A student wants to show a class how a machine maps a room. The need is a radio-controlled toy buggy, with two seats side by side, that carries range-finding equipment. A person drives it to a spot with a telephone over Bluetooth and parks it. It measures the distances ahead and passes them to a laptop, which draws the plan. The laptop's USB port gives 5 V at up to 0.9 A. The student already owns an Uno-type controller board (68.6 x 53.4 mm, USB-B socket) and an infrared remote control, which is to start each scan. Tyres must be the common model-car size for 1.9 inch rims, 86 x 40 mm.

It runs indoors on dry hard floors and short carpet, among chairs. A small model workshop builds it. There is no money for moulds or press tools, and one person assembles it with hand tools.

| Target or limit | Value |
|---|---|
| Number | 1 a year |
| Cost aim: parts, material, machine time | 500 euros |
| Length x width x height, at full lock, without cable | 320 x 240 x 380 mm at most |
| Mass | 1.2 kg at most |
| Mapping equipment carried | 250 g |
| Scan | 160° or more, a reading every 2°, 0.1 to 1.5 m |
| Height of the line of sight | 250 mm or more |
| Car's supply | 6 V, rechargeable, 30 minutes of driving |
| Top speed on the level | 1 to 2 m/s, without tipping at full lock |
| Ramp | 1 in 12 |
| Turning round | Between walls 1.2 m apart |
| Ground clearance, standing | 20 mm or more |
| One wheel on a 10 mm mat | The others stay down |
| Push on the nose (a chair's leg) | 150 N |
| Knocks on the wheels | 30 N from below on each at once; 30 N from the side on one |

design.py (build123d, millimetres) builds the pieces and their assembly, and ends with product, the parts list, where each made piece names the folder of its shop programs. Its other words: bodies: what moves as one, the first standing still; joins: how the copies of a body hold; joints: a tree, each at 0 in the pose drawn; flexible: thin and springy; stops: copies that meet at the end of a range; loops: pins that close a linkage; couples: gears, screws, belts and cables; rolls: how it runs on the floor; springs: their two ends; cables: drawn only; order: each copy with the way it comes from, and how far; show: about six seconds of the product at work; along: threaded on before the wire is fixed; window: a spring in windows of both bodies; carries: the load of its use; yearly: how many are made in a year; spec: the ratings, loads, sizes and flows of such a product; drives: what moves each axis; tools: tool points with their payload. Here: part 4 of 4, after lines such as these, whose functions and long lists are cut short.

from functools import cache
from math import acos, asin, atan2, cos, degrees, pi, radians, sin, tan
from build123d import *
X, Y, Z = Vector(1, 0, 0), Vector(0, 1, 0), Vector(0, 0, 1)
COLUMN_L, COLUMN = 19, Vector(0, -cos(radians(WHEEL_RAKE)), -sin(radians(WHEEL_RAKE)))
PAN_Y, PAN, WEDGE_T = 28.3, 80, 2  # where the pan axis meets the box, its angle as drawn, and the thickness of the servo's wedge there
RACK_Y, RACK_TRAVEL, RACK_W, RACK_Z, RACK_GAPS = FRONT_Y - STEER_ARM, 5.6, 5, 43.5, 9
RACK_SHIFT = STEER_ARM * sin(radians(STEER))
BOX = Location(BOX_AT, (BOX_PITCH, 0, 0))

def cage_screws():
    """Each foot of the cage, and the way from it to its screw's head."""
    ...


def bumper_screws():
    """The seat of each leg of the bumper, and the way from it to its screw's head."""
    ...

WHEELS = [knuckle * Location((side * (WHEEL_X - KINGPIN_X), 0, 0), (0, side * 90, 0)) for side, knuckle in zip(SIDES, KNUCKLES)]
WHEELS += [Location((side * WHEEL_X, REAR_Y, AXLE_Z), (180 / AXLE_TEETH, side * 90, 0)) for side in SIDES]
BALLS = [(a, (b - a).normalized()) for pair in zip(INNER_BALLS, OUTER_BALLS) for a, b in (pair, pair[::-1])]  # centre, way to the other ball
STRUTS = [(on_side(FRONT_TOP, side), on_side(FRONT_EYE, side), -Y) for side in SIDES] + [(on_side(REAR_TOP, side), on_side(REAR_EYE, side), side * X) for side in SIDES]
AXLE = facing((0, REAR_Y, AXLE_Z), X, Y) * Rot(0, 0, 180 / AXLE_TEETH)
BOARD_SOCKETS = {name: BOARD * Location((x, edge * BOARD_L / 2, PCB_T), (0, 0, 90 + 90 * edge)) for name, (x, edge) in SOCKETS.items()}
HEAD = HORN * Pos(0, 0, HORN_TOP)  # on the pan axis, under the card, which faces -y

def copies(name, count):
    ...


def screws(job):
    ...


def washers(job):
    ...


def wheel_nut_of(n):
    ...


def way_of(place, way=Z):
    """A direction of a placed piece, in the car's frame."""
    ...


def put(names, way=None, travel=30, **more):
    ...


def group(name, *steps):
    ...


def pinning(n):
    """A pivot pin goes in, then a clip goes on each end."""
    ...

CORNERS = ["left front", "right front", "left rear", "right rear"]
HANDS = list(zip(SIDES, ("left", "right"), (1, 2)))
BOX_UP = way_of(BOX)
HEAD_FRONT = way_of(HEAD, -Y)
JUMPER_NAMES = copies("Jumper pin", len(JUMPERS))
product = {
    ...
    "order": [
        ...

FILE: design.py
        group("gearbox", put("Gearbox base-1"), put("Axle bush-1", X, 12), put("Axle bush-2", -X, 12), put("Axle gear-1", Z), put("Rear axle-1", X, 175),
              put(copies("Cross pin", 3), way_of(AXLE, Y), 25), put("@drive gear", path=[[0, -2, 0], [0, 0, 35]]), put("Lay pin-1", X), put("@drive motor", -X, 55),
              put("Gearbox lid-1", Z), put(screws("gearbox"), Z, 12), put("Cable tie-2", in_place="tied")),
        group("trim lever", put("Trim lever-1"), put("Centring spring-1", Z, 12)),
        group("steering box", put("Steering cover-1"), put("@steering gear", -Z), put("Lay pin-2", -Y), put("@steering motor", Y, 40)),
        *[group(f"{corner} strut", put(f"Strut barrel-{n}"), put(f"Strut rod-{n}", top - eye, 50), put(f"Strut spring-{n}", eye - top, 40), put(f"Strut foot-{n}", eye - top, 15))
          for n, (corner, (top, eye, _)) in enumerate(zip(CORNERS, STRUTS), 1)],
        *[step for side, hand, n in HANDS for step in (
            group(f"{hand} arm", put(f"{hand.title()} arm-1"), put(f"{hand.title()} knuckle-1", side * X, 15), put(f"Stub axle-{n}", way_of(WHEELS[n - 1]), 20), *pinning(n + 2)),
            group(f"{hand} track rod", put(f"Track rod-{n}"), *[put(names, -BALLS[k - 1][1], 9) for k in (2 * n - 1, 2 * n) for names in (f"Lock nut-{k}", [f"Rod end-{k}", f"Pivot ball-{k}"])]))],
        *[group(f"wheel {n}", put(f"Rim-{n}"), put(f"Tyre-{n}", way_of(place), 45)) for n, place in enumerate(WHEELS, 1)],
        group("door", put("Battery door-1"), put("Screw retainer-1", Z, 10)),
        group("board", put("Receiver board-1"), put([*copies("Board socket", 2), "Power socket-1"], Z, 10)),
        group("body", put("Body-1"), put("Bumper-1", -Y), put(screws("bumper"), bumper_screws()[0][1], 150), put("Steering wheel-1", -COLUMN, 12), put("Side hoop-1", Z, 15),
              put("Roll cage-1", Z, 60), *[put(name, way, 90) for name, (_, way) in zip(screws("cage"), cage_screws())]),
        group("head", put("Sensor card-1"), put(["Ranger-1", "Crystal-1", *copies("Transducer", 2), *copies("Transducer mesh", 2)], -HEAD_FRONT, 20), put("Ranger plug-1", -Z, 10),
              put(["Infrared module-1", "Infrared shield-1"], HEAD_FRONT, 15), put("Module plug-1", -HEAD_FRONT, 15), put([*copies("Module tape", 2), "Shoulder tape-1"], HEAD_FRONT, 10),
              put("Edge tape-1", -HEAD_FRONT, 10)),
        put("Chassis-1"), put("Door insert-1", -Z, 10), put("Battery pad-1", -Z, 25),
        *[step for side, hand, n in HANDS for step in (put(f"@{hand} arm", side * X, 20), *pinning(n))],
        put("@trim lever", Z), put(washers("trim"), -Z, 10), put(screws("trim"), -Z, 12), put("Rack-1", Z),
        put("@steering box", Z, 40), put(screws("cover"), Z, 12),
        put("@left track rod", -Z, 20), put("@right track rod", -Z, 20), put(copies("Ball screw", 4), -Z, 16),
        put("@gearbox", Y), *pinning(5),
        *[step for n, (corner, (*_, way)) in enumerate(zip(CORNERS, STRUTS), 1) for step in (put(f"@{corner} strut", way, 12), *[put(names[2 * n - 2:2 * n], way, 10) for names in (washers("struts"), screws("struts"))])],
        put("Nose guard-1", -Y, 15), put(screws("guard"), -Z, 15),
        put(["Switch-1", "Switch lever-1"], Z, 15), put(washers("switch"), Z, 10), put(screws("switch"), Z, 12), put("@board", Z, 15), put(copies("Small screw", 2), Z, 10),
        *[put(f"Lead plug-{n}", way_of(place, -Y), 10) for n, place in enumerate(BOARD_SOCKETS.values(), 1)], put("Power plug-1", -Y, 10), put("Cable tie-1", in_place="tied"),
        put("Seat insert-1", Z), put(screws("seats"), -Z, 12),
        put("@body", Z, 110), put(screws("body"), -Z, 12),
        put("Battery-1", -Z, 20), put("Battery plug-1", -Z, 20), put("@door", path=[[-4, 0, 0], [0, 0, -15]]), put("Door screw-1", -Z, 12),
        *[put(name, way_of(place), 40) for n, place in enumerate(WHEELS, 1) for name in (f"@wheel {n}", *wheel_nut_of(n))],
        put("Deck-1", BOX_UP, 10), put("Controller pad-1", BOX_UP, 10), put(["Controller-1", "USB socket-1"], BOX_UP, 10), put("Breadboard-1", BOX_UP, 10), put("Bulk capacitor-1", BOX_UP, 10),
        put("Box-1", -X, 180), put(copies("Box tape", 2), way_of(BOX, -Y), 10), put("Servo wedge-1", BOX_UP, 10), put(["Servo-1", "Servo output-1", "Servo horn-1"], Z, 10), put("@head", Z, 15),
        *[put(f"Horn tape-{n}", way_of(HEAD, side * X), 25) for side, _, n in HANDS],
        *[put(name, BOX_UP, 10) for name in [*JUMPER_NAMES, "Servo plug-1"]], put(copies("Jumper coupling", 2), BOX_UP, 10),
        put(["USB B shell-1", "USB B grip-1"], X, 15), put(["USB A shell-1", "USB A grip-1"], Z, 10),
    ],
    "show": [
        {"move": {"pan": -90 - PAN}, "seconds": 1.5},
        {"move": {"pan": -PAN, "steering": -RACK_SHIFT}, "seconds": 0.8},
        {"move": {"rear axle": 360}, "seconds": 1.4},
        {"move": {"steering": RACK_TRAVEL - RACK_SHIFT, "left suspension": 8, "right suspension": 8, "rear suspension": 7}, "seconds": 0.6},
        {"move": {"steering": -RACK_TRAVEL - RACK_SHIFT, "left suspension": 0, "right suspension": 0, "rear suspension": 0}, "seconds": 0.7},
        {"move": {"pan": 90 - PAN, "steering": 0}, "seconds": 1},
    ],
    "carries": [{"on": ["Roll cage-1"], "newtons": 2.5}],
    "spec": {"grams": 900, "volts": 6,
             "loads": [{"on": "Nose guard-1", "newtons": 150, "way": [0, 1, 0]}]},  # a chair's leg
}
